**Background**

Makers of tanks, drums, ducts and water heaters roll sheet into a shell and must close it with one straight seam. Hand welding is slow and leaves the seam wavy. They need a straight seam laser welding machine that one operator can load, start and unload. It stands in the customer's laser-safe cell, indoors at 5 to 40 °C, in welding dust and spatter.

**Goals**

- Weld steel shells of 100 to 500 mm diameter, up to 1,500 mm long, in the usual sheet gauges from 0.8 to 2.3 mm. The heaviest weighs 43 kg. Shells are loaded by hand from one end.
- Weld the full length in one pass with a 3 kW beam at up to 20 mm/s, and be back at the start within 20 s.
- Hold each sheet edge down with at least 140 N per cm of seam; the force must be adjustable.
- Keep the seam within 0.6 mm either side of its mean height, from half to full holding force.
- Keep air off both faces of the hot bead.
- Let a worn part at the seam be changed without disturbing its neighbours.
- After a stop, neither the laser head nor the shell may fall.

**Constraints**

- Space: 3.4 m long, 1.4 m deep and 2.8 m high, with doors shut, loose items and supply lines aside.
- Mass: at most 1,300 kg without laser source and chiller, which stand apart.
- Supplies: 380 V three-phase, 50 Hz, 16 A; air at 0.7 MPa; argon and cooling water through G1/4 ports.
- The laser's fibre has a QBH connector and bears no bend under 200 mm radius.
- 40 machines a year. Works cost: at most €30,000 without laser source and chiller.
- The maker is a plate and sheet-metal shop with a small machine shop. Its mill travels 900 mm and its surface grinder 2 m. Volume pays for no moulds or casting patterns.

---

### What the shell asks for

The joint must lie on something inside the shell, and that support must be free at one end for loading. Over 1,500 mm, 140 N/cm on two edges comes to 42 kN. Against that, the 43 kg shell hardly counts. The holding force therefore sizes the frame; the welding head is light.

### Layout

A column carries two arms, one above the other: a square mandrel inside the shell and a table over it. Clamps under the table press the edges on the mandrel. A beam above the table's rear edge carries the head along the seam.

| Question | Taken | Weighed | Why it loses |
|---|---|---|---|
| What travels? | Head | Shell under a fixed head | 1,500 shell + 1,500 travel + column and cabinet is about 3.9 m; 3.4 m is allowed |
| Mandrel's free end | Latched to the table | Left free | 46.7 kN × 0.88 m on a 70 mm bar gives 719 MPa |
| Clamp | Ten fingers a side under a flat air hose | A cylinder for each finger | 4,910 N at 0.6 MPa needs a 102 mm bore; the hose needs 9 mm of height |
| Travel drive | Ball screw | Rack with a 40 mm pinion | 20 mm/s is 9.5 rpm at the pinion and 48 rpm at the motor behind 5:1; the screw lets it run at 600 |
| Head setting | Two hand slides | Two more servo axes | They are set once a job; the cost aim decides |

### Fingers that follow a bending mandrel

Each finger is 149 mm wide. The hose bears 54.9 mm wide, 68 mm from the pivot; the tip's edge is at 143 mm. At 0.6 MPa the hose pushes 0.6 × 54.9 × 149 = 4,910 N, so the tip gives 4,910 × 68/143 = 2,330 N, or 155 N/cm over the 150 mm pitch. Twenty fingers give 46.7 kN. Bending in the 24 mm thick finger is 2,330 × 75 / 14,300 = 12 MPa, so aluminium does.

The pivot lies level with the backing bar's top, so a closing tip also moves slightly towards the seam. Each finger has its own pivot rod with two screws and comes out alone. Its copper tip can be turned round when worn. The open tip stays within 9 mm of the bar, too little for a hand but enough for a fingertip. At 6 mm, safe without a guard, the smallest shell wouldn't pass: its round back stands 5.3 mm above the flat bar, whose crown takes up to 2.8 mm more. That makes 8.1 mm. A tip 6 mm thick would open to 8 mm and catch the shell, so the tips are 5 mm thick and open to 9 mm.

They must close too lightly to hurt, and take full pressure only when the operator has both hands on buttons too far apart for one; that the light grip keeps the edge in line is to be tested. This need is missed: even at the clamp regulators' lowest 0.05 MPa a finger presses with 2,330 × 0.05 / 0.6 = 194 N. Still to be worked out are a lower first pressure, a changeover to the full one that no single fault can trip, and a place for the buttons: hand and elbow of one arm span up to 550 mm, and the console is 425 mm wide.

### Mandrel, crown and latch

Latched, the mandrel is a propped beam. The prop takes about 17.0 kN, and I size the latch for 18. The root moment is 46.7 × 0.880 − 17.0 × 1.745 = 11.4 kN·m, or about 205 MPa in the 70 mm square, against some 300 MPa yield for C45 bar. But this load returns with every shell, just where the sleeve grips the bar: fatigue at the sleeve's mouth must still be worked out, and a stronger steel or a thicker root taken if it falls short. The clamps may shut only when a switch in the latch's stop reports the mandrel seated.

The bar still bows 3.8 mm at full force. I make the copper backing bar higher by the bow at 0.45 MPa, 2.8 mm at most. At 0.3 or 0.6 MPa the error is a quarter of the full bow, 0.95 mm in all, or 0.48 mm either way.

The latch hangs on a 16 mm pin: 9,000 N / 200 mm² = 45 MPa in each of two shear planes. Two 12 mm dowels take its block's shear: 18,000 / 226 = 80 MPa. A cone-pointed M20 screw centres the mandrel and lifts it to the stop.

### Gas, heat and the seam line

Water runs through a copper hairpin under the bar. Argon leaves 30 holes in the weld groove. Above, a gas shoe trails the nozzle, and its narrow skirt reaches down between the fingers. Two air-driven blades drop into the groove, give the first edge its line, and withdraw before the head comes down.

### Moving the head

- **Travel:** 1,600 mm on two size 20 rails, 160 mm apart. The 1.27 N·m servo is limited to 0.93 N·m; through 5:1 and a 10 mm lead that gives 2,500 N, against about 200 N needed. At 3,000 rpm the carriage makes 100 mm/s and the screw 600 rpm. Its limit against whirling, 80 % of the critical speed, is about 15.1 × 17 × 10⁷ / 1,720² = 868 rpm with a 17 mm core.
- **Lift:** 100 mm. A 50 mm cylinder with a 20 mm rod pulls 1,649 mm² × 0.5 MPa = 825 N, against about 170 N of weight. It lowers with only 0.05 MPa, 98 N, on to an adjustable stop screw, so the focus repeats.
- **Trims:** two equal dovetail slides, 100 mm of stroke each, locked by hand.

### Pieces for forty machines a year

| Pieces | Material | Process | What it asks of the shape |
|---|---|---|---|
| Base, column, table, supports | S235 | Laser, saw, bend, weld | Flat plates and folds; boxes for stiffness |
| Rail beam and pads | S235 | Weld, then mill and grind | 3 mm of stock; pads in two lengths for the mill |
| Mandrel; its sleeve | C45; S355 | Saw, grind, weld, mill | Bar welded only at its tail, which bears no moment |
| Backing bar | Copper | Mill | Two lengths, soldered on their pipes |
| Fingers | 6061 | Sawn extrusion | One section; 800 a year carry the die |
| Carriage plates, slide bases | 6061 | Mill | Flat faces, few set-ups |
| Slide saddles | Cast iron | Mill from bar | Runs on bare aluminium |
| Latch plates; pin and screw | S235; C45 | Laser; turn | Eyes reamed after welding |
| Cabinet, console, covers | DC01 | Laser, bend | 2 and 3 mm sheet |

A solid table plate of 2,310 × 780 × 60 mm would weigh 850 kg; the mass limit decides for folded 6 mm skins on 10 mm soles.

Servo, reducer, screws, guides, cylinders, valves, hoses, chains, head and switchgear are bought.

### Fibre, hoses and cables

The fibre rides in a chain of 400 mm radius and leaves it in a free arch laid out for at least 200 mm. A smaller chain carries signals, air and argon. The mandrel's water and gas hang from its root in a loop, as its height is adjustable by 20 mm.

### Assembly and service

Weld the frame and ream the latch block's dowel holes through the end plate; paint. Hang and level the mandrel. Build the finger banks on the bench and bolt them under the table, then fit latch and gauges. Build the rail beam with its screw, shim it and align it to the groove. Carriage, slides, head, chains, cabinet and console follow.

### Check against the brief

- **Shells:** sizes met by calculation; loading the heaviest is missed. With plain lower edges, mandrel and bar would need a 96.8 mm bore, and a shell of 100 mm outside and 2.3 mm wall would be 1.4 mm too tight. A 65 mm bar would fit, but would bow 5.0 mm instead of 3.7. The 70 mm bar therefore has a 7 mm bevel ground along its two lower edges: the bore needed is 2 × √(28² + 38.1²) = 94.6 mm, under the tightest shell's 95.4, for about 2 % more bow. The 0.8 mm left is to be tried with rolled shells. Length and weight are met, but 43 kg is too much for one operator to lift: a roller stand, adjustable from 550 to 1,000 mm, must carry the shell at the free end, so that he lifts one end at a time, about 21 kg. Still to be worked out is what keeps the stand in place while the shell is pushed over it.
- **One pass, 20 mm/s:** speed met. At the buffers the nozzle stands 13 mm or more past each end. The far limit switch trips within those 13 mm, so its exact point is to be tested, as is penetration.
- **Return in 20 s:** met, about 15 s.
- **140 N/cm:** met by calculation, 155 at 0.6 MPa before the return spring's small share; adjustable by a regulator for each side.
- **Seam height ±0.6 mm:** ±0.48 calculated for the mandrel with a full-length shell. Short shells, the root's give and the table's own bending are to be tested. The crown must then be milled to the bow found, which may reach 4.8 mm at full force if the smallest shell still passes, with under 0.2 mm then left to it; beyond that the root must be stiffened.
- **Gas on both faces:** provided; bead colour to be tested.
- **Worn parts:** met for tips, fingers and nozzle; missed for the backing bar. Its ten keepers are screwed down under the tips, so twelve fingers must come off, then the keepers, the end cap and the work stop, before it is drawn out whole with its pipes. A separate wear strip would need a higher bar, for which the smallest shell leaves no room: may the bar be changed in this way, with a spare kept ready?
- **Stop:** a check valve holds the head, and the clamp valves stay as they are; to be tested.
- **Space:** met; about 3.06 m with the large chain at its farthest, 1.17 m deep, 2.5 m to the fibre's arch.
- **Mass:** estimated at about 1.15 t; to be weighed.
- **Supplies:** met; 700 W drawn, G1/4 ports and a QBH socket.
- **Fibre bend:** to be checked over the full travel.
- **Dust, spatter, 5 to 40 °C:** not shown. A cover shields rails and screw, the guide blocks have wipers and the cabinet a filter fan. The cabinet's heat at 40 °C is to be worked out, and hoses and cables near the seam are to be tried under spatter.
- **Cost:** not costed; the parts list must be priced against the €30,000 before release. One servo axis, air clamps, hand slides and a welded frame serve it.
- **Mill and grinder:** met; the longest milled lengths are 840 mm, and the pads and the mandrel's bevels are ground over 1,680 mm at most.

The model that follows doesn't yet have the fingers' light closing, the two-hand buttons or the roller stand. All of these must be in, and your answer on the backing bar given, before we release the machine.

design.py (build123d, millimetres) builds the pieces and their assembly, and ends with product, the parts list, where each made piece names the folder of its shop programs. Part 1 of 6:

FILE: design.py
"""Straight seam laser welder for shells of 100 to 500 diameter and 1500 length.

X runs along the seam from the column's right face, Y to the back from the seam, Z up from the floor.
"""

import math
from collections import defaultdict, namedtuple
from contextlib import contextmanager

from build123d import *


X, Y, Z = Vector(1, 0, 0), Vector(0, 1, 0), Vector(0, 0, 1)
CUT = Mode.SUBTRACT


def sin(angle):
    return math.sin(math.radians(angle))


def cos(angle):
    return math.cos(math.radians(angle))


def tan(angle):
    return math.tan(math.radians(angle))


def span(size, mid=0):
    return (mid - size / 2, mid + size / 2)


def row(count, pitch, mid=0):
    return [mid + (k - (count - 1) / 2) * pitch for k in range(count)]


def grid(us, vs):
    return [(u, v) for u in us for v in vs]


def circle_of(d, angles, mid=(0, 0)):
    return [(mid[0] + d / 2 * cos(a), mid[1] + d / 2 * sin(a)) for a in angles]


def shifted(pattern, du, dv):
    return [(u + du, v + dv) for u, v in pattern]


# Metric fasteners, by thread diameter
G14 = 13.16  # G1/4 pipe thread, ISO 228
PITCH = {4: 0.7, 5: 0.8, 6: 1, 8: 1.25, 10: 1.5, 12: 1.75, G14: 1.337, 16: 2, 20: 2.5, 24: 3}
CLEAR = {4: 4.5, 5: 5.5, 6: 6.6, 8: 9, 10: 11, 12: 13.5, 16: 18, 20: 22}
CAP_HEAD = {4: 7, 5: 8.5, 6: 10, 8: 13, 10: 16, 12: 18}
KEY = {4: 3, 5: 4, 6: 5, 8: 6, 10: 8, 12: 10}
SMALL_KEY = {4: 2.5, 5: 3, 6: 4, 8: 5}
BUTTON_HEAD = {4: 7.6, 5: 9.5, 6: 10.5, 8: 14}
HEX = {4: (7, 2.8, 3.2), 8: (13, 5.3, 6.8), 12: (18, 7.5, 10.8), 16: (24, 10, 14.8), 20: (30, 12.5, 18),
       24: (36, 15, 21.5)}  # flats, head, nut
WASHER = {10: (10.5, 20, 2), 20: (21, 37, 3)}
CLINCH = {4: (5.4, 7.9, 2), 5: (6.4, 8.7, 2), 6: (8.7, 11, 4)}  # self-clinching nuts: hole, body, height
PIN_PRESS = 0.03  # holes that grip an ISO 2338 pin are reamed under size
EDGE_BREAK = 0.3  # on the cut edges that a hand meets, where a piece is too large to tumble
CENTRE = [(0, 0)]

# Base
FOOT = (170, 260, 20)
FOOT_PLACES = grid(span(1520, 300), span(830))
ANCHOR_Y = 65  # M16 floor anchor, from the foot's middle
BASE_L, BASE_W, BASE_MID = 1700, 810, 300
BASE_TUBE = (180, 100, 4)
BASE_TIE_X = -5
BASE_TOP = FOOT[2] + BASE_TUBE[1]
HOSE_WAYS = (125, -200)  # where the mandrel's hoses enter and leave the rear rail, the second

# Column
COLUMN_L, TABLE_W = 540, 780
SKIN, MANDREL_WALL, END_WALL, PLATE = 6, 20, 8, 10  # plate thicknesses
INSIDE_X, INSIDE_W = (END_WALL - COLUMN_L, -MANDREL_WALL), TABLE_W - 2 * SKIN
COLUMN_MID = sum(INSIDE_X) / 2
RIB_Y, RIB_FOOT, RIB_HEAD = 180, 65, 150
SERVICE, SERVICE_Z = (400, 440), 650  # opening in the back
SERVICE_SCREWS = grid(span(SERVICE[0] + 30), row(3, 200))
TOP_WINDOW = ((-480, -200), (-45, 180))  # cable way into the trough
CABINET_WAY, CABINET_WAY_Z = (240, 70), 400  # cable way into the cabinet
LOOM_WAY = (-110, 1040)  # cable way to the rail beam
END_WINDOW, END_WINDOW_Z = (480, 520), 800  # the cabinet's back closes it
SUPPLY_PORTS = grid(row(5, 70, COLUMN_MID + 35), [330])  # argon, and water in and out for bar and head
FIBRE_COUPLER, COUPLER_AT = (140, 50, 50, 0), (-400, 1000)
CLAMP_AIR_WAYS = grid(span(430), [1105])
SHOE_ROOM = (-70, 1110)  # x and z of the notch in which the lowered gas shoe ends its travel
SLEEVE_WAY = (60, 958)  # half width and floor of the notch for the mandrel's sleeve
FRAME_EARTH = [(-160, 470)]

# Table
SOLE_Z, APRON_Z, TABLE_Z, TABLE_END, TIE, TIE_BELOW = 1140, 1190, 1310, 1770, 20, 5
TABLE_X = (INSIDE_X[0], TABLE_END - TIE)
SLOT_Y, SOLE_FLAT, SOLE_RISE = 50, 215, 17  # the underside
RIDGE_Y, SLOPE = 281, 35
COVER_END, COVER_Y, COVER_T = 25, 315, 3
COVER_SCREWS = grid((-500, -250, 0), [300]) + grid((-80, 0), [-300])
SERVO_WAY = (-390, 140)
SOLE_WAY, TIE_WAY = (-270, 150), (150, 1178)  # the latch switch's cable runs inside the rear beam

# Finger banks, from the fingers' middle plane over the pivot; +Y points away from the seam
SEAM_MID, FINGERS, FINGER_PITCH, THINNEST = 945, 10, 150, 0.8
PIVOT_Y, FINGER_Z, PIVOT_D = 150, 1104, 12
PIVOT_DROP, KNUCKLE = 26, 24  # the pivot lies under the sheet's face, so the closing tips crowd the edges together
FINGER_XS, BLOCK_XS = row(FINGERS, FINGER_PITCH), row(FINGERS + 1, FINGER_PITCH)
FINGER_W, FINGER_T, FINGER_NOSE, FINGER_HEEL, FINGER_NECK = 149, 24, -134, 35, -30
NECK_R, FINGER_SWING = 7, 3.5
TIP, TIP_Y = (70, 5), -108  # any thicker, and the open tips would catch the smallest shell
TIP_BEVEL, TIP_REACH, TIP_SCREWS = 3, TIP[0] / 2 - TIP_Y, grid(span(90), [0])
TIP_NOTCH = (32, 7, 5)  # width, depth and corner of the way for a gauge blade
PIVOT_BLOCK, BLOCK_BELOW, ROD_SLOT = 44, PIVOT_DROP + 4, PIVOT_D + 0.2
ROD_FLAT, ROD_SCREWS = (20, 3), grid(span(FINGER_PITCH - PIVOT_BLOCK / 2), [0])
BLOCK_SCREWS = grid([0], span(28))
SPRING_Y, SPRING_D, SPRING_WIRE, SPRING_FREE, SPRING_SEATS = 24, 14, 2, 30, (10, 5)
OPENING_SCREW = [(0, -24)]  # it keeps the open tip within 9 of the bar, too near for a hand
HOSE_Y, HOSE, HOSE_WALL = -68, (1580, 70, 9), 2
HOSE_INLET = -758
HOSE_CLAMP, HOSE_CLAMP_XS, HOSE_CLAMP_SCREWS = (16, 74, 8), span(1560), grid([0], span(40))
HOSE_FLAT = 0.8 * 2 * HOSE_WALL  # the clamps squeeze both walls by a fifth
CARRIER_L, CARRIER_Y = 1590, (-105, 65)
CARRIER_Z = (FINGER_T / 2 + HOSE[2], SOLE_Z - FINGER_Z)
SPRING_FITTED = sum(SPRING_SEATS) + HOSE[2]
CARRIER_BOLTS = grid(row(6, 2 * FINGER_PITCH), [45])
GAP_RANGE = (-3.5, 9.5)  # tips 7 to 33 apart
GAP_SCREWS, GAP_LUG_Y, GAP_LUG = grid(span(1200), [sum(CARRIER_Z) / 2]), 101, (40, 12)

# Mandrel, from its axis at the column's face
MANDREL, MANDREL_R, MANDREL_Z, MANDREL_X, MANDREL_NOSE = 70, 6, 1034, (-128, 1858), 20
MANDREL_STIFFNESS = 4.05e11  # E I of the bevelled bar, in N mm2
BEVEL, BEVEL_X, WHEEL = 7, 195, 300  # ground along the lower edges for the smallest shell; the wheel runs out under the work stop
ROOT_T, ROOT_W, ROOT_Z = 40, 300, (-234, 91)
COLLAR, COLLAR_R, COLLAR_SEAM, COLLAR_X = 110, 3, 12, (-120, 65)  # the sleeve reaches into the column
COLLAR_SEAT = MANDREL + 0.04
SKIRT_WAY = (20, 44)  # width and floor of the groove in which the shoe's skirt ends its travel
ROOT_STUDS = grid(span(210), (41, -169))
JACKING_SCREWS = grid(span(264), (-15, -214))
MANDREL_RANGE, ROOT_WASHER = (-17, 3), (70, 15)
HEIGHT_SCREW_X, JACK_BLOCK, JACK_BLOCK_Z = 27, (50, 80, 40), 730
LUG, LUG_AXIS = (40, 25, 35), 15
SIDE_LUG_Y, SIDE_LUG_Z = 178, 960
BAR_X, BAR_W, BAR_H, LEDGE = (165, 1710), 36, 9, (2, 1.5)
BAR_FOOT, BAR_LENGTHS = BAR_W + 2 * LEDGE[0], ((BAR_X[0], SEAM_MID), (SEAM_MID, BAR_X[1]))
CLAMP_BAR, CROWN_BAR = 6, 4.5  # full clamp pressure, and that at which the bar's crown lies level
WELD_GROOVE, GAS_HOLE_D, GAS_HOLES = (8, 1), 0.8, grid(row(30, 50, SEAM_MID), [0])
PIPE, PIPE_WALL, PIPE_PITCH, SOLDER_GAP = 6, 1, 12, 0.1  # copper pipes under the bar: water, argon, water
PIPE_SEAT, PIPE_XS, PIPE_END_Y, GAS_PLUG = PIPE + SOLDER_GAP, row(3, 25, 125), 48, (PIPE - 2 * PIPE_WALL - SOLDER_GAP, 8)
WORK_Z = MANDREL_Z + MANDREL / 2 + BAR_H
KEEPER_L, KEEPER_Y, KEEPER_T, KEEPER_NIP = 100, (18.5, 30.5), 3, 0.04
KEEPER_XS, KEEPER_SCREWS = row(5, 350), grid(span(60), [25])
CAP_L, CAP_RAMP, CAP_SCREW, RETURN_WAY = 34, 30, [(26, 0)], (19, 31, 6.3, 6)
STOP_X, STOP_T, STOP_W, STOP_Z = 178, 15, 120, (-55, 42)
GUIDE_Y, GUIDE_T, GUIDE_TOE, GUIDE_RAMP = 23, 6, (1699, 1084), 20  # they lead the shell under the tips

# Latch, from its pin
LATCH_OUT, LATCH_Z, LATCH_PIN = 40, 1180, 16
LATCH_BLOCK = (70, 72, 80)
LATCH_BOLTS = grid(span(40), span(48))
DOWEL, LATCH_DOWELS = (12, 30), grid([0], span(48))  # they take the end reaction in shear
CHEEK_T, CHEEK_R, CHEEK_GAP = 12, 30, LATCH_BLOCK[1] + 0.4
LATCH_OPEN = 110
HORN = [(z * sin(LATCH_OPEN) - LATCH_OUT * cos(LATCH_OPEN), z * cos(LATCH_OPEN) + LATCH_OUT * sin(LATCH_OPEN)) for z in (26, 42)]
CHEEK = [(0, CHEEK_R), *HORN, (30, -15), (30, -185), (143, -226), (143, -248), (-25, -248), (-45, -215), (-45, -195), (-30, -180),
         (-30, -55), (-40, -43), (-40, -25), (-30, -15), (-CHEEK_R, 0)]
BRIDGE, BRIDGE_Z, HANDLE_AT = (50, 40), -223, (128, -235)
LATCH_SCREW, TOMMY, TOMMY_BELOW = 120, (10, 100), 108
LATCH_CONE, CONE_PILOT = (16, 4), 6  # the screw's point centres the mandrel
YOKE, YOKE_Z, SEAT_AT = (30, 15), -101, [(6, 0)]  # the seat stands ahead of the pin, so that it swings up and away
CATCH_D, CATCH_IN, CATCH_PULL = 6, 5, 6  # index plunger
CATCH_HOLES = circle_of(48, (-90, LATCH_OPEN - 90))
LATCH_PLAY, CLIP_Y = 0.05, CHEEK_GAP / 2 + CHEEK_T + 0.3
CLIP, CLIP_GROOVE = (12, 23, 1.3), 1.35  # DIN 6799 12

# Centring gauges
GAUGE_XS, GAUGE_TILT, GAUGE_STROKE = span(7 * FINGER_PITCH, SEAM_MID), 60, 50
GAUGE_RAIL, GAUGE_RAIL_Y = (1590, 50, 10), 185  # it has a station over each finger: the gauges are moved to suit the shell
GAUGE_RAIL_Z = TABLE_Z - SKIN / 2 - (RIDGE_Y - GAUGE_RAIL_Y) * tan(SLOPE) + SKIN / 2 / cos(SLOPE)
GAUGE_RAIL_SCREWS = grid(row(5, 375), [0])
GAUGE_FOOT_SCREWS = grid(span(36), [5])
GAUGE_BODY, GAUGE_PLATE, GAUGE_BORE = (54, 103, 21), 8, 16  # twin-rod cylinder
GAUGE_RODS, GAUGE_SCREWS, BLADE_SCREWS = grid(span(24), [0]), grid(span(47), [60]), grid(span(34), [0])
GAUGE_SWITCH_Y = 92
BLADE_T, BLADE_TAB, BLADE_LEG, BLADE_TIP = 3, (-10, 21), 60, 20
BLADE_BEVEL = 2  # the back of the blade's end is bevelled along the stroke, so that it passes the rear tips
GAUGE_TRIM = 8  # slots in bracket and blade set the blade on the seam and halfway down the groove
GAUGE_RISE = 1.6  # the bar's crown for which the screws stand in the middle of the slots
VALVE_X, VALVE_Y, VALVE_DROP = 1565, 6, 22
VALVE, VALVE_SCREWS = (56, 70, 45), grid(span(28), [40])  # hand valve under the rail beam
LEVER_L, LEVER_D, LEVER_DIP, LEVER_SWING, GRIP = 180, 16, 11, 25, (30, 135)

# Beam supports, from the rail beam's face at the table top
SUPPORT_XS = (260, 1325)
SUPPORT_FOOT, POST, POST_Y, GUSSET = (260, 100, 12), (200, 60, 5), 7, 28
SUPPORT_CAP_Y, SUPPORT_CAP_T = (-23, 264), 20
CLEAT, CLEAT_BOLTS = (200, 110, 20), grid(span(120), (142, 192))
PUSH_LUG_Y = 247

# Rail beam, from the middle of the plane of its rail seats
BEAM_X, BEAM_Y, BEAM_Z = 735, 345, 1515
BEAM_L, BEAM_TUBE = 1720, (100, 250, 6)
RAIL_PAD, PAD_L, PAD_STOCK, PAD_SHOULDER = (30, 12), 840, 3, 7  # the stock covers the straightened tube's bow and twist
BEAM_FACE = RAIL_PAD[1] - PAD_STOCK
BEAM_MID, BEAM_BACK, BEAM_HALF = BEAM_FACE + BEAM_TUBE[0] / 2, BEAM_FACE + BEAM_TUBE[0], BEAM_TUBE[1] / 2
BEAM_TOP_SCREWS = grid(span(60, 795), [90])
SUPPORT_H = BEAM_Z - BEAM_HALF - TABLE_Z
Guide = namedtuple("Guide", "width height screw block_l block_w block_h block_pitch")
GUIDE_20, GUIDE_15 = Guide(20, 17.5, 5, 54, 44, 30, 32), Guide(15, 15, 4, 40, 34, 24, 26)  # profile rails, ISO 12090
RAIL_ZS, RAIL_SCREWS = span(160), row(28, 60)
END_T, PLUG_T = 15, 12
PLUG_SCREWS = grid(span(50, BEAM_MID), span(190))
SCREW_AXIS, SCREW_D, SCREW_LEAD, REDUCTION = [(-26, 0)], 20, 10, 5
NUT_SCREWS = circle_of(47, (45, 90, 135, 225, 270, 315), SCREW_AXIS[0])  # ball nut flange, DIN 69051
FLANGE_SCREWS, PILOT = circle_of(70, (45, 135, 225, 315)), 50  # 60 mm servo flange
SHOULDER_BORE, PRESS = 27, 0.012
BEARING_6002, BEARING_696 = (15, 20.4, 32, 9), (6, 8.9, 15, 5)  # bore, between the rings, outside, width
BEARING_7002 = BEARING_6002  # angular contact
BELL_PILOT = 3  # the outboard 7002 reaches so far into the drive plate, and centres the bell on it
PLATE_SEAT, BELL_SEAT = BEARING_7002[3] + BELL_PILOT, BEARING_7002[3] - BELL_PILOT
TAIL_FLOAT, BEARING_NUT = 3, (22, 12)  # the tail bearing slides in its seat; flats and length of the nut
BELL, REDUCER_L, SERVO_L = (70, 62), 84, 125
COUPLING_X, COUPLING_L, COUPLING_SCREWS = -22, 35, (8, 27)
BEAM_COVER_Y, BEAM_COVER_LIP, BEAM_COVER_SCREWS = -68, 14, grid(span(BEAM_L + END_T), span(180))
SWITCH, SWITCH_FOOT, SWITCH_SCREWS = (36, 18, 27), 10, grid(span(22), [0])  # block proximity switch
LIMIT_XS, LIMIT_Z = span(1606), 46  # they trip between the end of the seam and the buffer
LIMIT_WAYS = grid(span(1516), [LIMIT_Z])
BEAM_WAY = (-800, -60)
BUFFER = (-41, -46)
TRAY_X, TRAY_W, TRAY_SCREWS = (-95, 860), 120, grid(row(4, 290, 380), [3])
TRAVEL = (-80, 1520)

# Carriage, from the plane of the beam's rail seats at the carriage's middle
CARRIAGE_X = 15
SADDLE_L, SADDLE_H, SADDLE_Y = 112, 300, (-72, -52, -30, -3)  # pads, web, block seats, boss
SADDLE_BOSS, NUT_RECESS, COVER_ROOM = 70, 17, BEAM_TUBE[1] + 6
BLOCK_PLACES = grid(span(SADDLE_L - GUIDE_20.block_l), RAIL_ZS)
PAD_SCREWS = grid(span(36), span(278))
CARRIAGE_W, CARRIAGE_T, CARRIAGE_TOP = 140, 16, 257
CARRIAGE_FACE = SADDLE_Y[0] - CARRIAGE_T
TOP_T, TOP_Y, TOP_NOSE = 20, (-193, -130, 215), 76
TOP_SCREWS = grid(row(3, 50), [CARRIAGE_FACE + CARRIAGE_T / 2])
DECK_Z = BEAM_Z + CARRIAGE_TOP + TOP_T
LIFT_RAIL_XS, LIFT_RAIL_L, LIFT_RAIL_Z, LIFT_RAIL_SCREWS = span(84), 320, 85, row(6, 60)
LIFT_BLOCKS = grid(LIFT_RAIL_XS, (65, 195))
LIFT_BACK = CARRIAGE_FACE - GUIDE_15.block_h
LIFT_FACE, LIFT_W, LIFT_Z, LIFT = LIFT_BACK - CARRIAGE_T, 136, (-75, 225), 100
CYLINDER_Y, CYLINDER_L, CYLINDER_BORE, CYLINDER_BOSS = -155, 278, 50, 40
CYLINDER_STROKE = LIFT + 5  # the lift lands on its stop screw, which is set up or down to bring the focus within the height trim
CYLINDER_SCREWS = grid(span(46.5), span(46.5))  # ISO 15552, bore 50
ROD_LUG, ROD_LUG_Z = (46, 52, 20), 185
ROD_LUG_SCREWS = grid(span(30), [ROD_LUG_Z])
STOP_BLOCK, STOP_BLOCK_Z = (25, 60, 90), -65
STOP_BLOCK_SCREWS = grid([CARRIAGE_FACE + CARRIAGE_T / 2], row(3, 35, STOP_BLOCK_Z))
STOP_SCREW = [(-CARRIAGE_W / 2 - 14, LIFT_BACK - CARRIAGE_T / 2)]
MONITOR, MONITOR_AT = (264, 35, 204), (-207, -105, 102)
VESA = grid(span(75), span(75))  # VESA 75
SENSOR_BOX, SENSOR_BOX_AT = (90, 30, 24, 7), (-15, 30)
MONITOR_FOOT_SCREWS = grid([-55], (-55, -20))

# Trim slides, from the middle of the base's underside; they run along X
SLIDE_AT = (-125, -232, 145)  # the cross slide on the carriage
SLIDE_L, SLIDE_W, SLIDE_BED, SLIDE_CREST, SLIDE_H = 180, 80, 18, 30, 44
DOVETAIL, DOVETAIL_ANGLE, DOVETAIL_LAND = 50, 60, 5
GIB_T, GIB_ROOM, GIB_SEAT, GIB_DIMPLE = 4, 0.4, 27.5, 5  # two screws press the gib on, so that the slide has no play
SLIDE_CHANNEL, SLIDE_AXIS, SLIDE_LEAD = (24, 4), 15, 2.5
SLIDE_SCREWS = grid(span(66), span(66))
SLIDE_END_T, SLIDE_END_BORE, SLIDE_END_SCREWS = 10, 11.5, grid(span(48), [9])
NUT_BLOCK, NUT_BLOCK_SCREWS = (36, 22), grid((-12, 0), [0])
LOCK_Z, LOCK_SWING, LOCK_STUD, LOCK_TIP = 23.5, 30, 40, (4, 3.5)
GIB_SCREWS = grid(span(60), [LOCK_Z])
DRAG_RING, DRAG_SEAT = (14, 1.5), (17.2, 0.6)  # an O-ring under the knob steadies it and keeps dust out
TRIM_FLOAT = 0.1
HEIGHT_TRIM = 38  # where the upright slide's saddle stands: at its lowest, nozzle and skirt still clear the bar
ARM_T, ARM_SCREWS = 15, grid([LIFT_BACK - CARRIAGE_T / 2], row(3, 28, SLIDE_AT[2]))
KNOB_D, KNOB_HUB, KNOB_L = 54, 12, 26
KNOB_GRIPS, KNOB_GRIP_D = circle_of(KNOB_D + 12, range(0, 360, 60)), 20

# Laser head, from the beam's axis at the middle of the body
HEAD_X, HEAD_Z, HEAD_BACK, FIBRE_X = 188, 1670, 30, -80
HEAD_SCREWS = grid((-98, -48), (-25, 30))
BRACKET, BRACKET_Z = (180, 130, 12), (-40, 78)
BARREL_D, BARREL_END, NOZZLE_L = 27, -365, 33
LENS_Z, WINDOW_Z, FOCUS = -105, -130, 300
SHOE_X, SHOE_W, SHOE_Z = (-154, 22), 36, (-362, -310)
KEEL_X, KEEL_W, KEEL_Z, SKIRT_T = (-102, -16), 13, LENS_Z - FOCUS + 10, 4  # the skirt runs above the closed tips, 10 over the sheet
KEEL_SLOT, DIFFUSER, SKIRT_SCREWS = (76, 9), (84, 19, 3), grid((-135, -30), span(27))
STAY_X, STAY_TOP, SHOE_INLET, SHOE_NOSE_Z = -50, -91, -138, -348
LAMP_ARM = [(16, -10), (62, -10), (154, 185), (154, -35)]
LAMP, LAMP_ROD = (34, 86), (12, 8)

# Cable chains: y and start give the fixed pivot; lying is the length from there to the bend, rise the slope of the upper run
Chain = namedtuple("Chain", "name pitch height width cheek pivot screw links y start lying radius rise")
BIG = Chain("Fibre chain", 90, 84, 70, 5, 24, 6, 25, 515, (768, 1522), 164, 400, 3.3)
SMALL = Chain("Signal chain", 56, 42, 56, 3, 12, 5, 23, 397, (812, 1661), 120, 109, 0)
RESTING_LINKS = 11
FIBRE_D, FIBRE_BEND = 12, 205  # the armoured fibre bears no radius under 200
FIBRE_EXIT = 24  # the angle at which it leaves its chain
MAST_D, MAST_WALL, MAST_R, MAST_KNEES = 30, 2.5, 120, (290, 480)
MAST_HEAD = (72, -43)
MAST_FOOT, MAST_PLATE = 80, 8
MAST_SCREWS = grid(span(60), span(60))
CHAIN_POST_SCREWS = grid(span(22, 50), [-8])

# Cabinet, from the middle of its lower back edge
CABINET, CABINET_Z, SHEET = (330, 760, 1015), 280, 2
CABINET_LIP, DOOR_DEPTH, DOOR_INSET, DOOR_GAP = 26, 30, 6, 4
DOOR_SEAL = (16, 6)
SHELL_EARTHS, DOOR_EARTH = grid((-240, -290), [330]), [(320, 330)]
CABINET_BOLTS = grid(span(400), (50, 990))
MOUNT, MOUNT_Z, MOUNT_GAP = (680, 770), 865, 18  # mounting plate
MOUNT_BOLTS, SPACER = grid(span(640), span(730)), (16, 3)
DIN_ROWS, DUCT_ROWS = (275, 35, -265), (155, -115)
DIN_L, DIN_MID, DIN_SCREWS = 460, 50, grid(span(440), [0])  # top-hat rail 35 x 7.5, EN 60715
DUCT, DUCT_SCREWS = (560, 40, 60), grid(span(500), [0])
DRIVE, DRIVE_X, DRIVE_SCREWS = (45, 150, 150), -240, grid([0], span(162))
FILTER, FILTER_AT, FILTER_SCREWS = (85, 45, 110), (-175, 622), [(0, 17), (-31, -17), (31, -17)]
ISOLATOR_AT, FAN_AT, VENT_AT = (-210, 780), (-180, 140), (-180, 920)  # on the rear side
FAN_SCREWS = grid(span(105), span(105))  # 120 mm fan
HINGE_ZS, HINGE_SCREWS = span(700, CABINET[2] / 2), grid([16], span(30))
LOCK_AT = (-325, 440)
BEACON_AT, BEACON_SCREWS = (-245, -330), circle_of(50, (90, 210, 330))
BEACON_BASE, BEACON_LENS = (74, 115), (84, 312)
CONDUIT_AT, MAINS_AT = (-125, -300), (-50, -330)
PEDAL_WAY, SOCKET_AT = (-50, 120), (-50, 330)
PANEL_HOLE, BARREL_L = 22.5, 45  # 22 mm control units, IEC 60947-5-1

# Console, from the middle of its lower front edge; the panel from its middle
CONSOLE_X, CONSOLE_W, CONSOLE_D = -327.5, 425, 205
CHIN, FACE_L, FACE_TILT = (-72, 112), 385, 8
BROW = (CHIN[0] + FACE_L * sin(FACE_TILT), CHIN[1] + FACE_L * cos(FACE_TILT))
CONSOLE_BOLTS = grid(span(330), (35, 85))
CONSOLE_WAY = (CONDUIT_AT[1] + TABLE_W / 2, 45)
TERMINALS, TERMINALS_AT = (220, 36, 30, 10), (0, 185)
PANEL_T, PANEL_SCREWS = 3, grid(span(400), span(350))
HMI, HMI_BODY, HMI_AT, HMI_SCREEN = (270, 190, 8), (240, 160, 40), (-32, 27), (205, 116)
HMI_SCREWS = grid(span(254), span(174))
BUTTONS = grid(row(6, 64, -6), [-120]) + grid([154], row(3, 65, 10))

# Air and gas units: places, and width, height and depth of each
AIR_PANEL_Y, AIR_PANEL_H, AIR_PANEL_T = 247, 400, 6
AIR_UNITS = {  # in the column, what is never set by hand
    "Valve manifold": ([(0, 110)], (120, 70, 60)),
    "Dump valve": ([(150, -60)], (50, 50, 50)),
    "Pressure switch": ([(150, 110)], (30, 30, 40)),
    "Gas valve": ([(-150, 60)], (40, 30, 30)),
    "Flow switch": ([(-150, -110), (-75, -150)], (36, 70, 36)),
}
SERVICE_UNITS = {"Filter regulator": ([(-10, 380)], (54, 50, 54))}  # on the column's back
SETTING_UNITS = {  # behind the console, what changes with the job
    "Clamp regulator": (grid(span(78, -56), [90]), (44, 44, 44)),
    "Flowmeter": ([(79, 110)], (75, 110, 36)),
}
SETTINGS, SETTINGS_AT, SETTINGS_SCREWS = (270, 170, 45), (-235, -43), grid([-28], span(220))
PORT_OUT, AIR_INLET = 20, 32  # ports, from the unit's back

# Cable ways: hole and wall
GROMMETS = {"Case grommet": (32, SHEET), "Rail grommet": (50, BASE_TUBE[2]), "Loom grommet": (90, SKIN), "Servo grommet": (60, COVER_T),
            "Beam grommet": (22, BEAM_TUBE[2]), "Switch grommet": (12, BEAM_TUBE[2]), "Tie grommet": (13, TIE), "Cover grommet": (30, COVER_T)}
SETTING_WAYS = shifted([(PORT_OUT, u) for at, _ in SETTING_UNITS.values() for u, _ in at], *SETTINGS_AT)

# Pedal
PEDAL_AT, PEDAL = (372, -715), (248, 190, 140)


# Features. Each starts on the plane square to "way" at "level", at the points of "pattern", and runs along "way".

def spots(way, level, pattern):
    axis = [abs(c) for c in way].index(1)
    return [Plane((*p[:axis], level, *p[axis:]), x_dir=Y if axis == 0 else X, z_dir=way).location for p in pattern]


STANDING = (Align.CENTER, Align.CENTER, Align.MIN)


def block(xs, ys, zs, mode=Mode.ADD):
    with Locations((min(xs), min(ys), min(zs))):
        Box(*(abs(b - a) for a, b in (xs, ys, zs)), align=(Align.MIN,) * 3, mode=mode)


def boss(way, level, pattern, d, length, mode=Mode.ADD):
    with Locations(*spots(way, level, pattern)):
        Cylinder(d / 2, length, align=STANDING, mode=mode)


def cone(way, level, pattern, d0, d1, length, mode=Mode.ADD):
    with Locations(*spots(way, level, pattern)):
        Cone(d0 / 2, d1 / 2, length, align=STANDING, mode=mode)


def hole(way, level, pattern, d, depth):
    boss(way, level, pattern, d, depth, CUT)


def lead_in(way, level, pattern, d, size=0.5):
    cone(way, level, pattern, d + 2 * size, d, size, CUT)


def cut_edges(t):
    """The edges between the two skins of a sheet of thickness t and its cut faces."""
    def across(edge):
        return abs(edge.length - t) < 0.01

    return faces().filter_by(lambda face: any(map(across, face.edges()))).edges().filter_by(lambda edge: not across(edge))


def break_edges(rim, size):
    """A size of 0 leaves the piece as it is cut."""
    if size:
        chamfer(rim, size)


def core_of(d, pitch=None):
    return round(d - (pitch or PITCH[d]) + 0.01, 1)


def blind_thread(way, level, pattern, d, depth):
    drilled = depth + 3 * PITCH[d]
    hole(way, level, pattern, d, depth)
    hole(way, level, pattern, core_of(d), drilled)
    cone(way, level + sum(way) * drilled, pattern, core_of(d), 0, 0.3 * core_of(d), CUT)


def blind_fit(way, level, pattern, d, depth):
    hole(way, level, pattern, d, depth)
    cone(way, level + sum(way) * depth, pattern, d - 0.3, 0, 0.3 * (d - 0.3), CUT)


def sunk(d):
    return d + 0.5


def counterbore(way, level, pattern, d, depth, head=None):
    hole(way, level, pattern, CLEAR[d], depth)
    hole(way, level, pattern, CAP_HEAD[d] + 1, head or sunk(d))


def countersink(way, level, pattern, d, depth):
    hole(way, level, pattern, CLEAR[d], depth)
    cone(way, level, pattern, 2.24 * d, d, 0.62 * d, CUT)


def outline(points, radius=0):
    with BuildSketch() as sketch:
        turn = sum(a[0] * b[1] - a[1] * b[0] for a, b in zip(points, [*points[1:], points[0]]))
        Polygon(*(points if turn > 0 else points[::-1]), align=None)
        if radius:
            fillet(sketch.vertices(), radius)
    return sketch.sketch


def both_sides(half):
    return [*half, *((-u, v) for u, v in reversed(half))]


def rounded(w, h, r, pattern=CENTRE):
    with BuildSketch() as sketch:
        with Locations(*pattern):
            if 2 * r < min(w, h):
                RectangleRounded(w, h, r)
            else:
                SlotOverall(max(w, h), min(w, h), rotation=0 if w > h else 90)
    return sketch.sketch


def tube_section(w, h, wall):
    with BuildSketch() as sketch:
        RectangleRounded(w, h, 2 * wall)
        RectangleRounded(w - 2 * wall, h - 2 * wall, wall, mode=CUT)
    return sketch.sketch


def hexagon(flats):
    return outline(circle_of(flats / cos(30), range(0, 360, 60)))


def folded(path, t, r):
    """The section of a sheet of thickness t along a middle line, bent with the inside radius r."""
    points = [Vector(*p) for p in path]
    ways = [(b - a).normalized() for a, b in zip(points, points[1:])]
    pairs = list(zip([ways[0], *ways], [*ways, ways[-1]]))
    mitres = [Z.cross(a + b) * (t / 2 / (1 + a.dot(b))) for a, b in pairs]
    left, right = ([p + m * side for p, m in zip(points, mitres)] for side in (1, -1))
    with BuildSketch() as sketch:
        Polygon(*right, *reversed(left), align=None)
        for k, (a, b) in enumerate(pairs[1:-1], 1):
            inner, outer = (left[k], right[k]) if a.cross(b).Z > 0 else (right[k], left[k])
            fillet(sketch.vertices().sort_by_distance(inner)[0], r)
            fillet(sketch.vertices().sort_by_distance(outer)[0], r + t)
    return sketch.sketch


def prism(way, levels, sketch, mode=Mode.ADD):
    """A sketch in (y, z), (x, z) or (x, y), drawn out along X, Y or Z between two levels."""
    plane = Plane.YZ.offset(min(levels)) if way.X else Plane.XZ.offset(-min(levels)) if way.Y else Plane.XY.offset(min(levels))
    extrude(plane * sketch, max(levels) - min(levels), dir=way, mode=mode)


def turned(profile, mode=Mode.ADD):
    """A profile in (radius, z), revolved about Z."""
    revolve(Plane.XZ * outline(profile), Axis.Z, mode=mode)


def bent_bar(path, radius, d, wall=0):
    """Rod or tube along a path in (x, z)."""
    with BuildLine(Plane.XZ) as line:
        FilletPolyline(*path, radius=radius)
    (x0, z0), (x1, z1) = path[:2]
    with BuildSketch(Plane((x0, 0, z0), x_dir=Y, z_dir=(x1 - x0, 0, z1 - z0))) as section:
        Circle(d / 2)
        if wall:
            Circle(d / 2 - wall, mode=CUT)
    sweep(section.sketch, line.line)


# Cable chains roll: the lower run grows by half of the carriage's travel.

def chain_shape(chain, lying, radius):
    """Each link's heading, and the pivots in (x, z)."""
    headings = [min(max(math.degrees(((k + 0.5) * chain.pitch - lying) / radius), 0), 180 - chain.rise) for k in range(chain.links)]
    pivots = [chain.start]
    for heading in headings:
        pivots.append((pivots[-1][0] + chain.pitch * cos(heading), pivots[-1][1] + chain.pitch * sin(heading)))
    return headings, pivots


def chain_end(chain):
    return chain_shape(chain, chain.lying, chain.radius)[1][-1]


def chain_bends(chain, travel):
    """The angle in each pivot with the carriage at this travel."""
    lying, radius, (end_x, end_z) = chain.lying + travel / 2, chain.radius, chain_end(chain)
    for _ in range(60):
        headings, pivots = chain_shape(chain, lying, radius)
        radius += (end_z - pivots[-1][1]) / 3
        lying += (end_x + travel - pivots[-1][0]) / 3
    return [b - a for a, b in zip([0, *headings], headings)]


def chain_screws(chain, pivot_x=0, y=0):
    return grid([pivot_x - 0.7 * chain.pitch], span(0.4 * chain.width, y))


RESTING_X = SMALL.start[0] - RESTING_LINKS * SMALL.pitch
MAST_LEAN = round(chain_end(BIG)[0] - CARRIAGE_X + MAST_HEAD[1])
MAST_H = chain_end(BIG)[1] - BIG.height / 2 - DECK_Z - 2 * MAST_PLATE
MAST_PATH = [(0, 0), (0, MAST_KNEES[0]), (MAST_LEAN, MAST_KNEES[1]), (MAST_LEAN, MAST_H)]

# Datums of the groups
FLOOR = Pos()
FRONT_BANK, REAR_BANK = Pos(SEAM_MID, -PIVOT_Y, FINGER_Z) * Rot(0, 0, 180), Pos(SEAM_MID, PIVOT_Y, FINGER_Z)
ROOT = Pos(0, 0, MANDREL_Z)
MANDREL_TOP = ROOT * Pos(0, 0, MANDREL / 2)
LATCH = Pos(TABLE_END + LATCH_OUT, 0, LATCH_Z)
LATCH_SEAT = MANDREL_TOP * Pos(LATCH.position.X, 0, 0) * Pos(*SEAT_AT[0], 0)
ON_SLOPE = Pos(SEAM_MID, GAUGE_RAIL_Y, GAUGE_RAIL_Z) * Rot(SLOPE, 0, 0)
BLADE_Z = WORK_Z + GAUGE_RISE - WELD_GROOVE[1] / 2
GAUGE = Pos(0, BLADE_T / 2, BLADE_Z + BLADE_LEG) * Rot(GAUGE_TILT, 0, 0) * Pos(0, GAUGE_STROKE + BLADE_T / 2, -BLADE_TAB[1])
BLADE_KNEE = Pos(0, -BLADE_T / 2, BLADE_TAB[1]) * Rot(-90 - GAUGE_TILT, 0, 0)  # y runs down the leg, z to its back
GAUGE_SWITCH = Plane((-GAUGE_BODY[0] / 2, GAUGE_SWITCH_Y, 0), x_dir=-Z, z_dir=Y).location
BEAM = Pos(BEAM_X, BEAM_Y, BEAM_Z)
HAND_VALVE = Pos(VALVE_X, BEAM_Y + VALVE_Y, BEAM_Z - BEAM_HALF - VALVE_DROP)
DRIVE_END = BEAM * Pos(-BEAM_L / 2 - END_T, *SCREW_AXIS[0])
CARRIAGE = Pos(CARRIAGE_X, BEAM_Y, BEAM_Z)
DECK = Pos(CARRIAGE_X, BEAM_Y, DECK_Z)
CROSS_SLIDE = CARRIAGE * Plane(SLIDE_AT, x_dir=-Y, z_dir=X).location
HEIGHT_SLIDE = CARRIAGE * Pos(SLIDE_H, 0, 0) * Plane(SLIDE_AT, x_dir=Z, z_dir=X).location
HEAD = Pos(HEAD_X, 0, HEAD_Z)
CASE = Pos(-COLUMN_L, 0, CABINET_Z)
ON_MOUNT = Plane((-COLUMN_L - 2 * SHEET - MOUNT_GAP, 0, MOUNT_Z), x_dir=-Y, z_dir=-X).location
DOOR_FACE = -CABINET[0] - DOOR_GAP - DOOR_DEPTH
HINGE_AXIS = (-CABINET[0] - DOOR_GAP / 2, CABINET[1] / 2 + 6)
CONSOLE = Pos(CONSOLE_X, -TABLE_W / 2, TABLE_Z + COVER_T)
ON_FACE = Pos(0, *CHIN) * Rot(90 - FACE_TILT, 0, 0) * Pos(0, FACE_L / 2, SHEET / 2)
ON_AIR_PANEL = Plane((COLUMN_MID, AIR_PANEL_Y + AIR_PANEL_T, SERVICE_Z), x_dir=-X, z_dir=Y).location
ON_BACK = Plane((COLUMN_MID, TABLE_W / 2, SERVICE_Z), x_dir=-X, z_dir=Y).location
ON_SETTINGS = Plane((*SETTINGS_AT, TABLE_Z + COVER_T), x_dir=Y, z_dir=X).location
AIR_MOUNTS = {name: (datum, *unit) for datum, units in ((ON_AIR_PANEL, AIR_UNITS), (ON_BACK, SERVICE_UNITS), (ON_SETTINGS, SETTING_UNITS))
              for name, unit in units.items()}


# Base

def mitred_tube(length):
    """A side of the base frame along X, its long edge toward +Y."""
    prism(X, span(length), tube_section(*BASE_TUBE))
    for side in (-1, 1):
        split(bisect_by=Plane((side * (length - BASE_TUBE[0]) / 2, 0, 0), z_dir=(-side, 1, 0)))


def make_base_front_rail():
    with BuildPart() as p:
        mitred_tube(BASE_L)
        hole(Z, -BASE_TUBE[1] / 2, CENTRE, 8, BASE_TUBE[2])  # vent
    return p.part


def make_base_rear_rail():
    with BuildPart() as p:
        mitred_tube(BASE_L)
        hole(-Z, BASE_TUBE[1] / 2, [(x - BASE_MID, 0) for x in HOSE_WAYS], *GROMMETS["Rail grommet"])
    return p.part


def make_base_end():
    with BuildPart() as p:
        mitred_tube(BASE_W)
    return p.part


def make_base_tie():
    with BuildPart() as p:
        prism(X, span(BASE_W - 2 * BASE_TUBE[0]), tube_section(*BASE_TUBE))
        hole(Z, -BASE_TUBE[1] / 2, CENTRE, 8, BASE_TUBE[2])  # vent
    return p.part


def make_foot(edge=EDGE_BREAK):
    with BuildPart() as p:
        prism(Z, (0, FOOT[2]), rounded(*FOOT[:2], 20))
        break_edges(p.edges().group_by(Axis.Z)[-1], edge)
        hole(Z, 0, [(0, ANCHOR_Y)], 24, FOOT[2])
    return p.part


# Column and table: one weldment, whose plates are drawn from the frame's datum

def make_column_front(edge=EDGE_BREAK):
    with BuildPart() as p:
        block((-COLUMN_L, 0), (0, SKIN), (BASE_TOP, SOLE_Z))
        break_edges(p.edges().filter_by(Axis.Z).group_by(Axis.Y)[0], edge)
    return p.part


def unit_screws(size, upright=False):
    return grid([0], span(size[0] + 16)) if upright else grid(span(size[0] + 16), [0])


def screws_of(units):
    return [s for at, size in units.values() for u, v in at for s in shifted(unit_screws(size), u, v)]


def make_column_back(edge=EDGE_BREAK):
    with BuildPart() as p:
        block((-COLUMN_L, 0), (0, SKIN), (BASE_TOP, SOLE_Z))
        break_edges(p.edges().filter_by(Axis.Z).group_by(Axis.Y)[-1], edge)
        prism(Y, (0, SKIN), rounded(*SERVICE, 30, [(COLUMN_MID, SERVICE_Z)]), CUT)
        break_edges([e for face in p.faces().filter_by(Axis.Y) for e in face.inner_wires().edges()], edge)
        hole(Y, 0, shifted(SERVICE_SCREWS, COLUMN_MID, SERVICE_Z) + shifted(unit_screws(FIBRE_COUPLER, True), *COUPLER_AT), 5, SKIN)
        hole(Y, 0, [(COLUMN_MID - u, SERVICE_Z + v) for u, v in screws_of(SERVICE_UNITS)], 5, SKIN)
        hole(Y, 0, [LOOM_WAY], *GROMMETS["Loom grommet"])
        hole(Y, 0, SUPPLY_PORTS, G14, SKIN)
    return p.part


def sole_underside(y):
    return SOLE_Z + (y - SOLE_FLAT - PLATE / 2 * tan(SOLE_RISE / 2)) * tan(SOLE_RISE)


def make_mandrel_wall():
    edge = INSIDE_W / 2
    half = [(edge, BASE_TOP), (edge, sole_underside(edge)), (SOLE_FLAT + PLATE / 2 * tan(SOLE_RISE / 2), SOLE_Z), (SLEEVE_WAY[0], SOLE_Z),
            SLEEVE_WAY]
    with BuildPart() as p:
        prism(X, (-MANDREL_WALL, 0), outline(both_sides(half)))
        hole(-X, 0, shifted(ROOT_STUDS, 0, MANDREL_Z), 20, MANDREL_WALL)
        hole(-X, 0, CLAMP_AIR_WAYS, 22, MANDREL_WALL)
    return p.part


def make_end_wall(edge=EDGE_BREAK):
    half = [(INSIDE_W / 2, BASE_TOP), (INSIDE_W / 2, SOLE_Z + 0.5), (TABLE_W / 2, SOLE_Z + 0.5), (TABLE_W / 2, TABLE_Z)]
    with BuildPart() as p:
        prism(X, (0, END_WALL), outline(both_sides(half)))
        fillet(p.edges().filter_by(Axis.X).group_by(Axis.Z)[-1], 14)
        break_edges(p.edges().group_by(Axis.X)[0].filter_by_position(Axis.Z, APRON_Z, TABLE_Z), edge)
        prism(X, (0, END_WALL), rounded(*CABINET_WAY, 20, [(0, CABINET_WAY_Z)]), CUT)
        prism(X, (0, END_WALL), rounded(*END_WINDOW, 60, [(0, END_WINDOW_Z)]), CUT)
        hole(X, 0, shifted(CABINET_BOLTS, 0, CABINET_Z) + shifted(MOUNT_BOLTS, 0, MOUNT_Z), 8, END_WALL)
        hole(X, 0, FRAME_EARTH, 5, END_WALL)
    return p.part


def make_column_top():
    (x0, x1), (y0, y1) = TOP_WINDOW
    with BuildPart() as p:
        block(INSIDE_X, span(INSIDE_W), (-PLATE, 0))
        prism(Z, (-PLATE, 0), rounded(x1 - x0, y1 - y0, 20, [((x0 + x1) / 2, (y0 + y1) / 2)]), CUT)
        block((SHOE_ROOM[0], 0), span(2 * SLOT_Y), (-PLATE, 0), CUT)
    return p.part


def make_column_rib():
    height = SOLE_Z - PLATE - BASE_TOP
    with BuildPart() as p:
        prism(Y, span(PLATE), outline([(0, 0), (0, height), (-RIB_HEAD, height), (-RIB_FOOT, 0)]))
    return p.part


def make_skirt():
    with BuildPart() as p:
        block((INSIDE_X[0], 0), span(SKIN), (0, APRON_Z - SOLE_Z))
    return p.part


def make_air_panel():
    with BuildPart() as p:
        block(span(INSIDE_X[1] - INSIDE_X[0]), span(AIR_PANEL_H), (-AIR_PANEL_T, 0))
        hole(-Z, 0, screws_of(AIR_UNITS), 5, AIR_PANEL_T)
    return p.part


def make_service_cover(edge=EDGE_BREAK):
    with BuildPart() as p:
        prism(Y, (0, SHEET), rounded(SERVICE[0] + 56, SERVICE[1] + 40, 10))
        break_edges(cut_edges(SHEET), edge)
        hole(Y, 0, SERVICE_SCREWS, CLEAR[5], SHEET)
    return p.part


def beam_skin(side, edge):
    apron, top, low = (TABLE_W - SKIN) / 2, TABLE_Z - SKIN / 2, SOLE_Z + PLATE + SKIN / 2 * cos(SLOPE)
    path = [(apron, APRON_Z), (apron, top), (RIDGE_Y, top), (RIDGE_Y - (top - low) / tan(SLOPE), low)]
    prism(X, TABLE_X, folded([(side * y, z) for y, z in path], SKIN, 8))
    lower = edges().filter_by(Axis.X).filter_by_position(Axis.Z, SOLE_Z, APRON_Z + SKIN).sort_by(Axis.Y)
    break_edges([lower[0], lower[-1]], edge)
    hole(-Z, TABLE_Z, [(x, y) for x, y in COVER_SCREWS if y * side > 0], 5, SKIN)


def make_front_skin(edge=EDGE_BREAK):
    with BuildPart() as p:
        beam_skin(-1, edge)
        hole(-Z, TABLE_Z, shifted(CONSOLE_BOLTS, CONSOLE_X, -TABLE_W / 2), 6, SKIN)
    return p.part


def make_rear_skin(edge=EDGE_BREAK):
    with BuildPart() as p:
        beam_skin(1, edge)
        with Locations(ON_SLOPE):
            hole(-Z, 0, GAUGE_RAIL_SCREWS, 6, SKIN)
    return p.part


def beam_sole(side, edge):
    end, mid = INSIDE_W / 2 - PLATE / 2 * sin(SOLE_RISE), SOLE_Z + PLATE / 2
    path = [(SLOT_Y, mid), (SOLE_FLAT, mid), (end, mid + (end - SOLE_FLAT) * tan(SOLE_RISE))]
    prism(X, TABLE_X, folded([(side * y, z) for y, z in path], PLATE, 20))
    break_edges(edges().filter_by(Axis.X).sort_by(Axis((0, 0, 0), Y * side))[:2], edge)
    hole(Z, SOLE_Z, [(SEAM_MID + x, side * (PIVOT_Y + y)) for x, y in CARRIER_BOLTS], 10, PLATE)


def make_front_sole(edge=EDGE_BREAK):
    with BuildPart() as p:
        beam_sole(-1, edge)
    return p.part


def make_rear_sole(edge=EDGE_BREAK):
    with BuildPart() as p:
        beam_sole(1, edge)
        hole(Z, SOLE_Z, [SOLE_WAY], 30, PLATE)
    return p.part


def make_end_tie(edge=EDGE_BREAK):
    with BuildPart() as p:
        prism(X, (-TIE, 0), outline(both_sides([(SOLE_FLAT, SOLE_Z - TIE_BELOW), (TABLE_W / 2, APRON_Z - 2), (TABLE_W / 2, TABLE_Z)])))
        break_edges(cut_edges(TIE), edge)
        hole(-X, 0, shifted(LATCH_BOLTS, 0, LATCH_Z), 12, TIE)
        hole(-X, 0, shifted(LATCH_DOWELS, 0, LATCH_Z), DOWEL[0] - PIN_PRESS, TIE)
        hole(-X, 0, [TIE_WAY], *GROMMETS["Tie grommet"])
    return p.part


def make_trough_cover(edge=EDGE_BREAK):
    right, notch = CONSOLE_X + CONSOLE_W / 2, HEAD_X + SHOE_X[0] + TRAVEL[0] - 10
    with BuildPart() as p:
        prism(Z, (0, COVER_T), outline([(-COLUMN_L, -TABLE_W / 2), (right, -TABLE_W / 2), (right, -COVER_Y), (COVER_END, -COVER_Y), (COVER_END, -75),
                                        (notch, -75), (notch, 75), (COVER_END, 75), (COVER_END, COVER_Y), (-COLUMN_L, COVER_Y)], 3))
        break_edges(cut_edges(COVER_T), edge)
        hole(Z, 0, COVER_SCREWS, CLEAR[5], COVER_T)
        hole(Z, 0, shifted(CONSOLE_BOLTS, CONSOLE_X, -TABLE_W / 2), CLEAR[6], COVER_T)
        hole(Z, 0, [SERVO_WAY], *GROMMETS["Servo grommet"])
        hole(Z, 0, SETTING_WAYS, *GROMMETS["Cover grommet"])
        hole(Z, 0, shifted(SETTINGS_SCREWS, *SETTINGS_AT), CLINCH[5][0], COVER_T)
    return p.part


def make_settings_bracket():
    (width, height, foot), t = SETTINGS, COVER_T
    with BuildPart() as p:
        prism(Y, span(width), folded([(-foot, t / 2), (-t / 2, t / 2), (-t / 2, height)], t, 3.5))
        hole(-X, 0, screws_of(SETTING_UNITS), CLINCH[5][0], t)
        hole(Z, 0, SETTINGS_SCREWS, CLEAR[5], t)
    return p.part


def make_entry_guide():
    (x, z), top, land = GUIDE_TOE, SOLE_Z - TIE_BELOW, 10
    with BuildPart() as p:
        prism(Y, span(GUIDE_T), outline([(TABLE_END, top), (TABLE_END - TIE, top), (TABLE_END - 2 * TIE, top - 25), (x, z + land), (x, z),
                                         (x + land, z), (TABLE_END, z + (TABLE_END - x - land) * tan(GUIDE_RAMP))], 2))
    return p.part


def make_jack_block():
    with BuildPart() as p:
        block((0, JACK_BLOCK[0]), span(JACK_BLOCK[1]), (0, JACK_BLOCK[2]))
        hole(Z, 0, [(HEIGHT_SCREW_X, 0)], 24, JACK_BLOCK[2])
    return p.part


def make_push_lug():
    with BuildPart() as p:
        block(span(LUG[0]), span(LUG[1]), (0, LUG[2]))
        hole(Y, -LUG[1] / 2, [(0, LUG_AXIS)], 12, LUG[1])
    return p.part


GAP_LUG_Z = (-13, sole_underside(PIVOT_Y + GAP_LUG_Y) - FINGER_Z - GAP_SCREWS[0][1])


def make_gap_lug():
    with BuildPart() as p:
        block(span(GAP_LUG[0]), span(GAP_LUG[1]), (GAP_LUG_Z[0], 2 * GAP_LUG_Z[1]))
        split(bisect_by=Plane((0, 0, GAP_LUG_Z[1]), z_dir=(0, sin(SOLE_RISE), -cos(SOLE_RISE))))
        hole(Y, -GAP_LUG[1] / 2, CENTRE, CLEAR[8], GAP_LUG[1])
    return p.part

# Finger banks

KNUCKLE_SECTION = both_sides([(-KNUCKLE / 2 - 4, -FINGER_T / 2), (-KNUCKLE / 2, -FINGER_T / 2 - 4), (-KNUCKLE / 2, -PIVOT_DROP - KNUCKLE / 4),
                              (-KNUCKLE / 4, -PIVOT_DROP - KNUCKLE / 2)])
FINGER_SECTION = [(FINGER_NOSE, -FINGER_T / 2), *KNUCKLE_SECTION, (FINGER_HEEL, -FINGER_T / 2), (FINGER_HEEL, FINGER_T / 2),
                  (FINGER_NOSE + FINGER_T - 2, FINGER_T / 2), (FINGER_NOSE, 2 - FINGER_T / 2)]
HEEL_W = FINGER_PITCH - PIVOT_BLOCK - 0.6
TIP_SECTION = both_sides([(TIP[0] / 2, -TIP[1]), (TIP[0] / 2, -TIP_BEVEL), (TIP[0] / 2 - TIP_BEVEL, 0)])


def hose_contact(thickness):
    """The width of the hose's flat faces when it is this thick."""
    return HOSE[1] - HOSE[2] + math.pi / 2 * (HOSE[2] - thickness)


def finger_angle(rise=0):
    """How far a finger turns to grip the thinnest sheet, where the bar stands so much over its working level."""
    return math.degrees(math.asin((FINGER_Z - FINGER_T / 2 - TIP[1] - WORK_Z - THINNEST - rise) / TIP_REACH))


FINGER_TORQUE = CLAMP_BAR / 10 * hose_contact(HOSE[2] - HOSE_Y * tan(finger_angle())) * FINGER_W * -HOSE_Y / 1000  # 16 kgf a cm at the tips
CLAMP_FORCE = round(2 * FINGERS * 1000 * FINGER_TORQUE / TIP_REACH, -2)


def make_finger():
    with BuildPart() as p:
        prism(X, span(FINGER_W), outline(FINGER_SECTION))
        prism(Z, (-PIVOT_DROP - KNUCKLE, FINGER_T), rounded(60, 100, NECK_R, grid(span(HEEL_W + 60), [FINGER_NECK + 50])), CUT)
        hole(X, -HEEL_W / 2, [(0, -PIVOT_DROP)], PIVOT_D + 0.1, HEEL_W)
        lead_in(-X, HEEL_W / 2, [(0, -PIVOT_DROP)], PIVOT_D + 0.1)
        hole(-Z, FINGER_T / 2, [(0, SPRING_Y)], SPRING_D + 2, SPRING_SEATS[0])
        hole(-Z, FINGER_T / 2, shifted(TIP_SCREWS, 0, TIP_Y), 5, FINGER_T)
        hole(-Z, FINGER_T / 2, OPENING_SCREW, 8, FINGER_T)
    return p.part


def copper_tip():
    """Bevelled along both edges, so that it is turned round when worn."""
    prism(X, span(FINGER_W), outline(TIP_SECTION))
    countersink(Z, -TIP[1], TIP_SCREWS, 5, TIP[1])


def make_finger_tip():
    with BuildPart() as p:
        copper_tip()
    return p.part


def make_gauge_tip():
    width, depth, corner = TIP_NOTCH
    with BuildPart() as p:
        copper_tip()
        prism(Z, (-TIP[1], 0), rounded(width, 2 * depth, corner, grid([0], span(TIP[0]))), CUT)
    return p.part


def make_finger_spring():
    with BuildPart() as p:
        boss(Z, 0, CENTRE, SPRING_D, SPRING_FITTED)
        hole(Z, 0, CENTRE, SPRING_D - 2 * SPRING_WIRE, SPRING_FITTED)
    return p.part


def make_pivot_block():
    """The ends of two fingers' rods lie in its slot."""
    floor = PIVOT_D / 2 - PIVOT_DROP
    with BuildPart() as p:
        block(span(PIVOT_BLOCK), span(PIVOT_BLOCK), (-BLOCK_BELOW, CARRIER_Z[0]))
        block(span(PIVOT_BLOCK), span(ROD_SLOT), (-BLOCK_BELOW, floor), CUT)
        counterbore(Z, -BLOCK_BELOW, BLOCK_SCREWS, 6, BLOCK_BELOW + CARRIER_Z[0])
        blind_thread(Z, floor, grid(span(PIVOT_BLOCK / 2), [0]), 6, 13)
    return p.part


def make_pivot_rod():
    """Each finger has its own, greased: its two screws draw the finger up against the spring, and free it alone."""
    length, depth = ROD_FLAT
    with BuildPart() as p:
        boss(X, -FINGER_W / 2, CENTRE, PIVOT_D, FINGER_W)
        chamfer(p.edges().filter_by(GeomType.CIRCLE), 1)
        for end in (-1, 1):
            block((end * (FINGER_W / 2 - length), end * FINGER_W / 2), span(PIVOT_D), (-PIVOT_D, depth - PIVOT_D / 2), CUT)
        hole(Z, -PIVOT_D / 2, ROD_SCREWS, CLEAR[6], PIVOT_D)
    return p.part


def make_carrier(edge=EDGE_BREAK):
    low, thick = CARRIER_Z[0], CARRIER_Z[1] - CARRIER_Z[0]
    with BuildPart() as p:
        block(span(CARRIER_L), CARRIER_Y, CARRIER_Z)
        break_edges(cut_edges(thick), edge)
        prism(Z, CARRIER_Z, rounded(12, 10 + GAP_RANGE[1] - GAP_RANGE[0], 6, shifted(CARRIER_BOLTS, 0, -sum(GAP_RANGE) / 2)), CUT)
        hole(Z, low, [s for x in BLOCK_XS for s in shifted(BLOCK_SCREWS, x, 0)], 6, thick)
        hole(Z, low, [s for x in HOSE_CLAMP_XS for s in shifted(HOSE_CLAMP_SCREWS, x, HOSE_Y)], 5, thick)
        hole(Z, low, grid(FINGER_XS, [SPRING_Y]), SPRING_D + 2, SPRING_SEATS[1])
        blind_thread(-Y, CARRIER_Y[1], GAP_SCREWS, 8, 28)
    return p.part


def make_hose_clamp():
    with BuildPart() as p:
        block(span(HOSE_CLAMP[0]), span(HOSE_CLAMP[1]), (-HOSE_CLAMP[2], 0))
        hole(-Z, 0, HOSE_CLAMP_SCREWS, CLEAR[5], HOSE_CLAMP[2])
    return p.part


# Mandrel

def make_mandrel(edge=EDGE_BREAK):
    top = MANDREL / 2
    with BuildPart() as p:
        prism(X, (MANDREL_X[0], MANDREL_X[1] + top), rounded(MANDREL, MANDREL, MANDREL_R))
        split(bisect_by=Plane((MANDREL_X[1], 0, 0), z_dir=(-cos(MANDREL_NOSE), 0, sin(MANDREL_NOSE))))
        if edge:
            fillet(p.faces().sort_by(Axis.X)[-1].edges(), edge)
        far = MANDREL_X[1] + top
        for side in (-1, 1):
            bevel = Plane((0, side * (top - BEVEL / 2), BEVEL / 2 - top), x_dir=X, z_dir=(0, 1, side))
            swept = rounded(far - BEVEL_X + WHEEL, WHEEL, WHEEL / 2, [((BEVEL_X + far) / 2, WHEEL / 2)])
            extrude(bevel * swept, BEVEL, both=True, mode=CUT)
        # Keepers hold the backing bar in place of a slot, which is longer than the mill's travel
        blind_thread(-Z, top, [(SEAM_MID + x + u, side * v) for x in KEEPER_XS for u, v in KEEPER_SCREWS for side in (-1, 1)], 4, 9)
        blind_thread(-Z, top, shifted(CAP_SCREW, BAR_X[1], 0), 5, 12)
        cone(Z, -top, [(LATCH.position.X, 0)], LATCH_CONE[0], CONE_PILOT, (LATCH_CONE[0] - CONE_PILOT) / 2, CUT)
        hole(Z, -top, [(LATCH.position.X, 0)], CONE_PILOT, 8)
        cone(Z, 8 - top, [(LATCH.position.X, 0)], CONE_PILOT, 0, 0.3 * CONE_PILOT, CUT)
    return p.part


def make_root_plate(edge=EDGE_BREAK):
    with BuildPart() as p:
        block((0, ROOT_T), span(ROOT_W), ROOT_Z)
        break_edges(p.edges().group_by(Axis.X)[-1], edge)
        prism(X, (0, ROOT_T), rounded(COLLAR + 0.4, COLLAR + 0.4, COLLAR_R + 0.2), CUT)
        block((0, ROOT_T), span(SKIRT_WAY[0]), (0, ROOT_Z[1]), CUT)
        prism(X, (0, ROOT_T), rounded(2 * SLOT_Y, 2 * (MANDREL_Z + ROOT_Z[1] - SHOE_ROOM[1]), 10, [(0, ROOT_Z[1])]), CUT)
        hole(X, 0, shifted(ROOT_STUDS, 0, -sum(MANDREL_RANGE) / 2), 20 + MANDREL_RANGE[1] - MANDREL_RANGE[0], ROOT_T)
        hole(X, 0, JACKING_SCREWS, 12, ROOT_T)
    return p.part


def make_root_washer():
    with BuildPart() as p:
        boss(Z, 0, CENTRE, *ROOT_WASHER)
        hole(Z, 0, CENTRE, WASHER[20][0], ROOT_WASHER[1])
    return p.part


def sleeve_half(side):
    """The halves are pressed on the bar and seamed along its neutral plane. The bar itself is welded only at its tail, which bears no moment."""
    prism(X, COLLAR_X, rounded(COLLAR, COLLAR, COLLAR_R))
    split(bisect_by=Plane((0, 0, 0), z_dir=Z * side))
    for y in span(COLLAR):
        prism(X, COLLAR_X, outline(circle_of(2 * COLLAR_SEAM, range(0, 360, 90), (y, 0))), CUT)
    block(COLLAR_X, span(COLLAR_SEAT), span(MANDREL), CUT)


def make_root_collar():
    with BuildPart() as p:
        sleeve_half(-1)
    return p.part
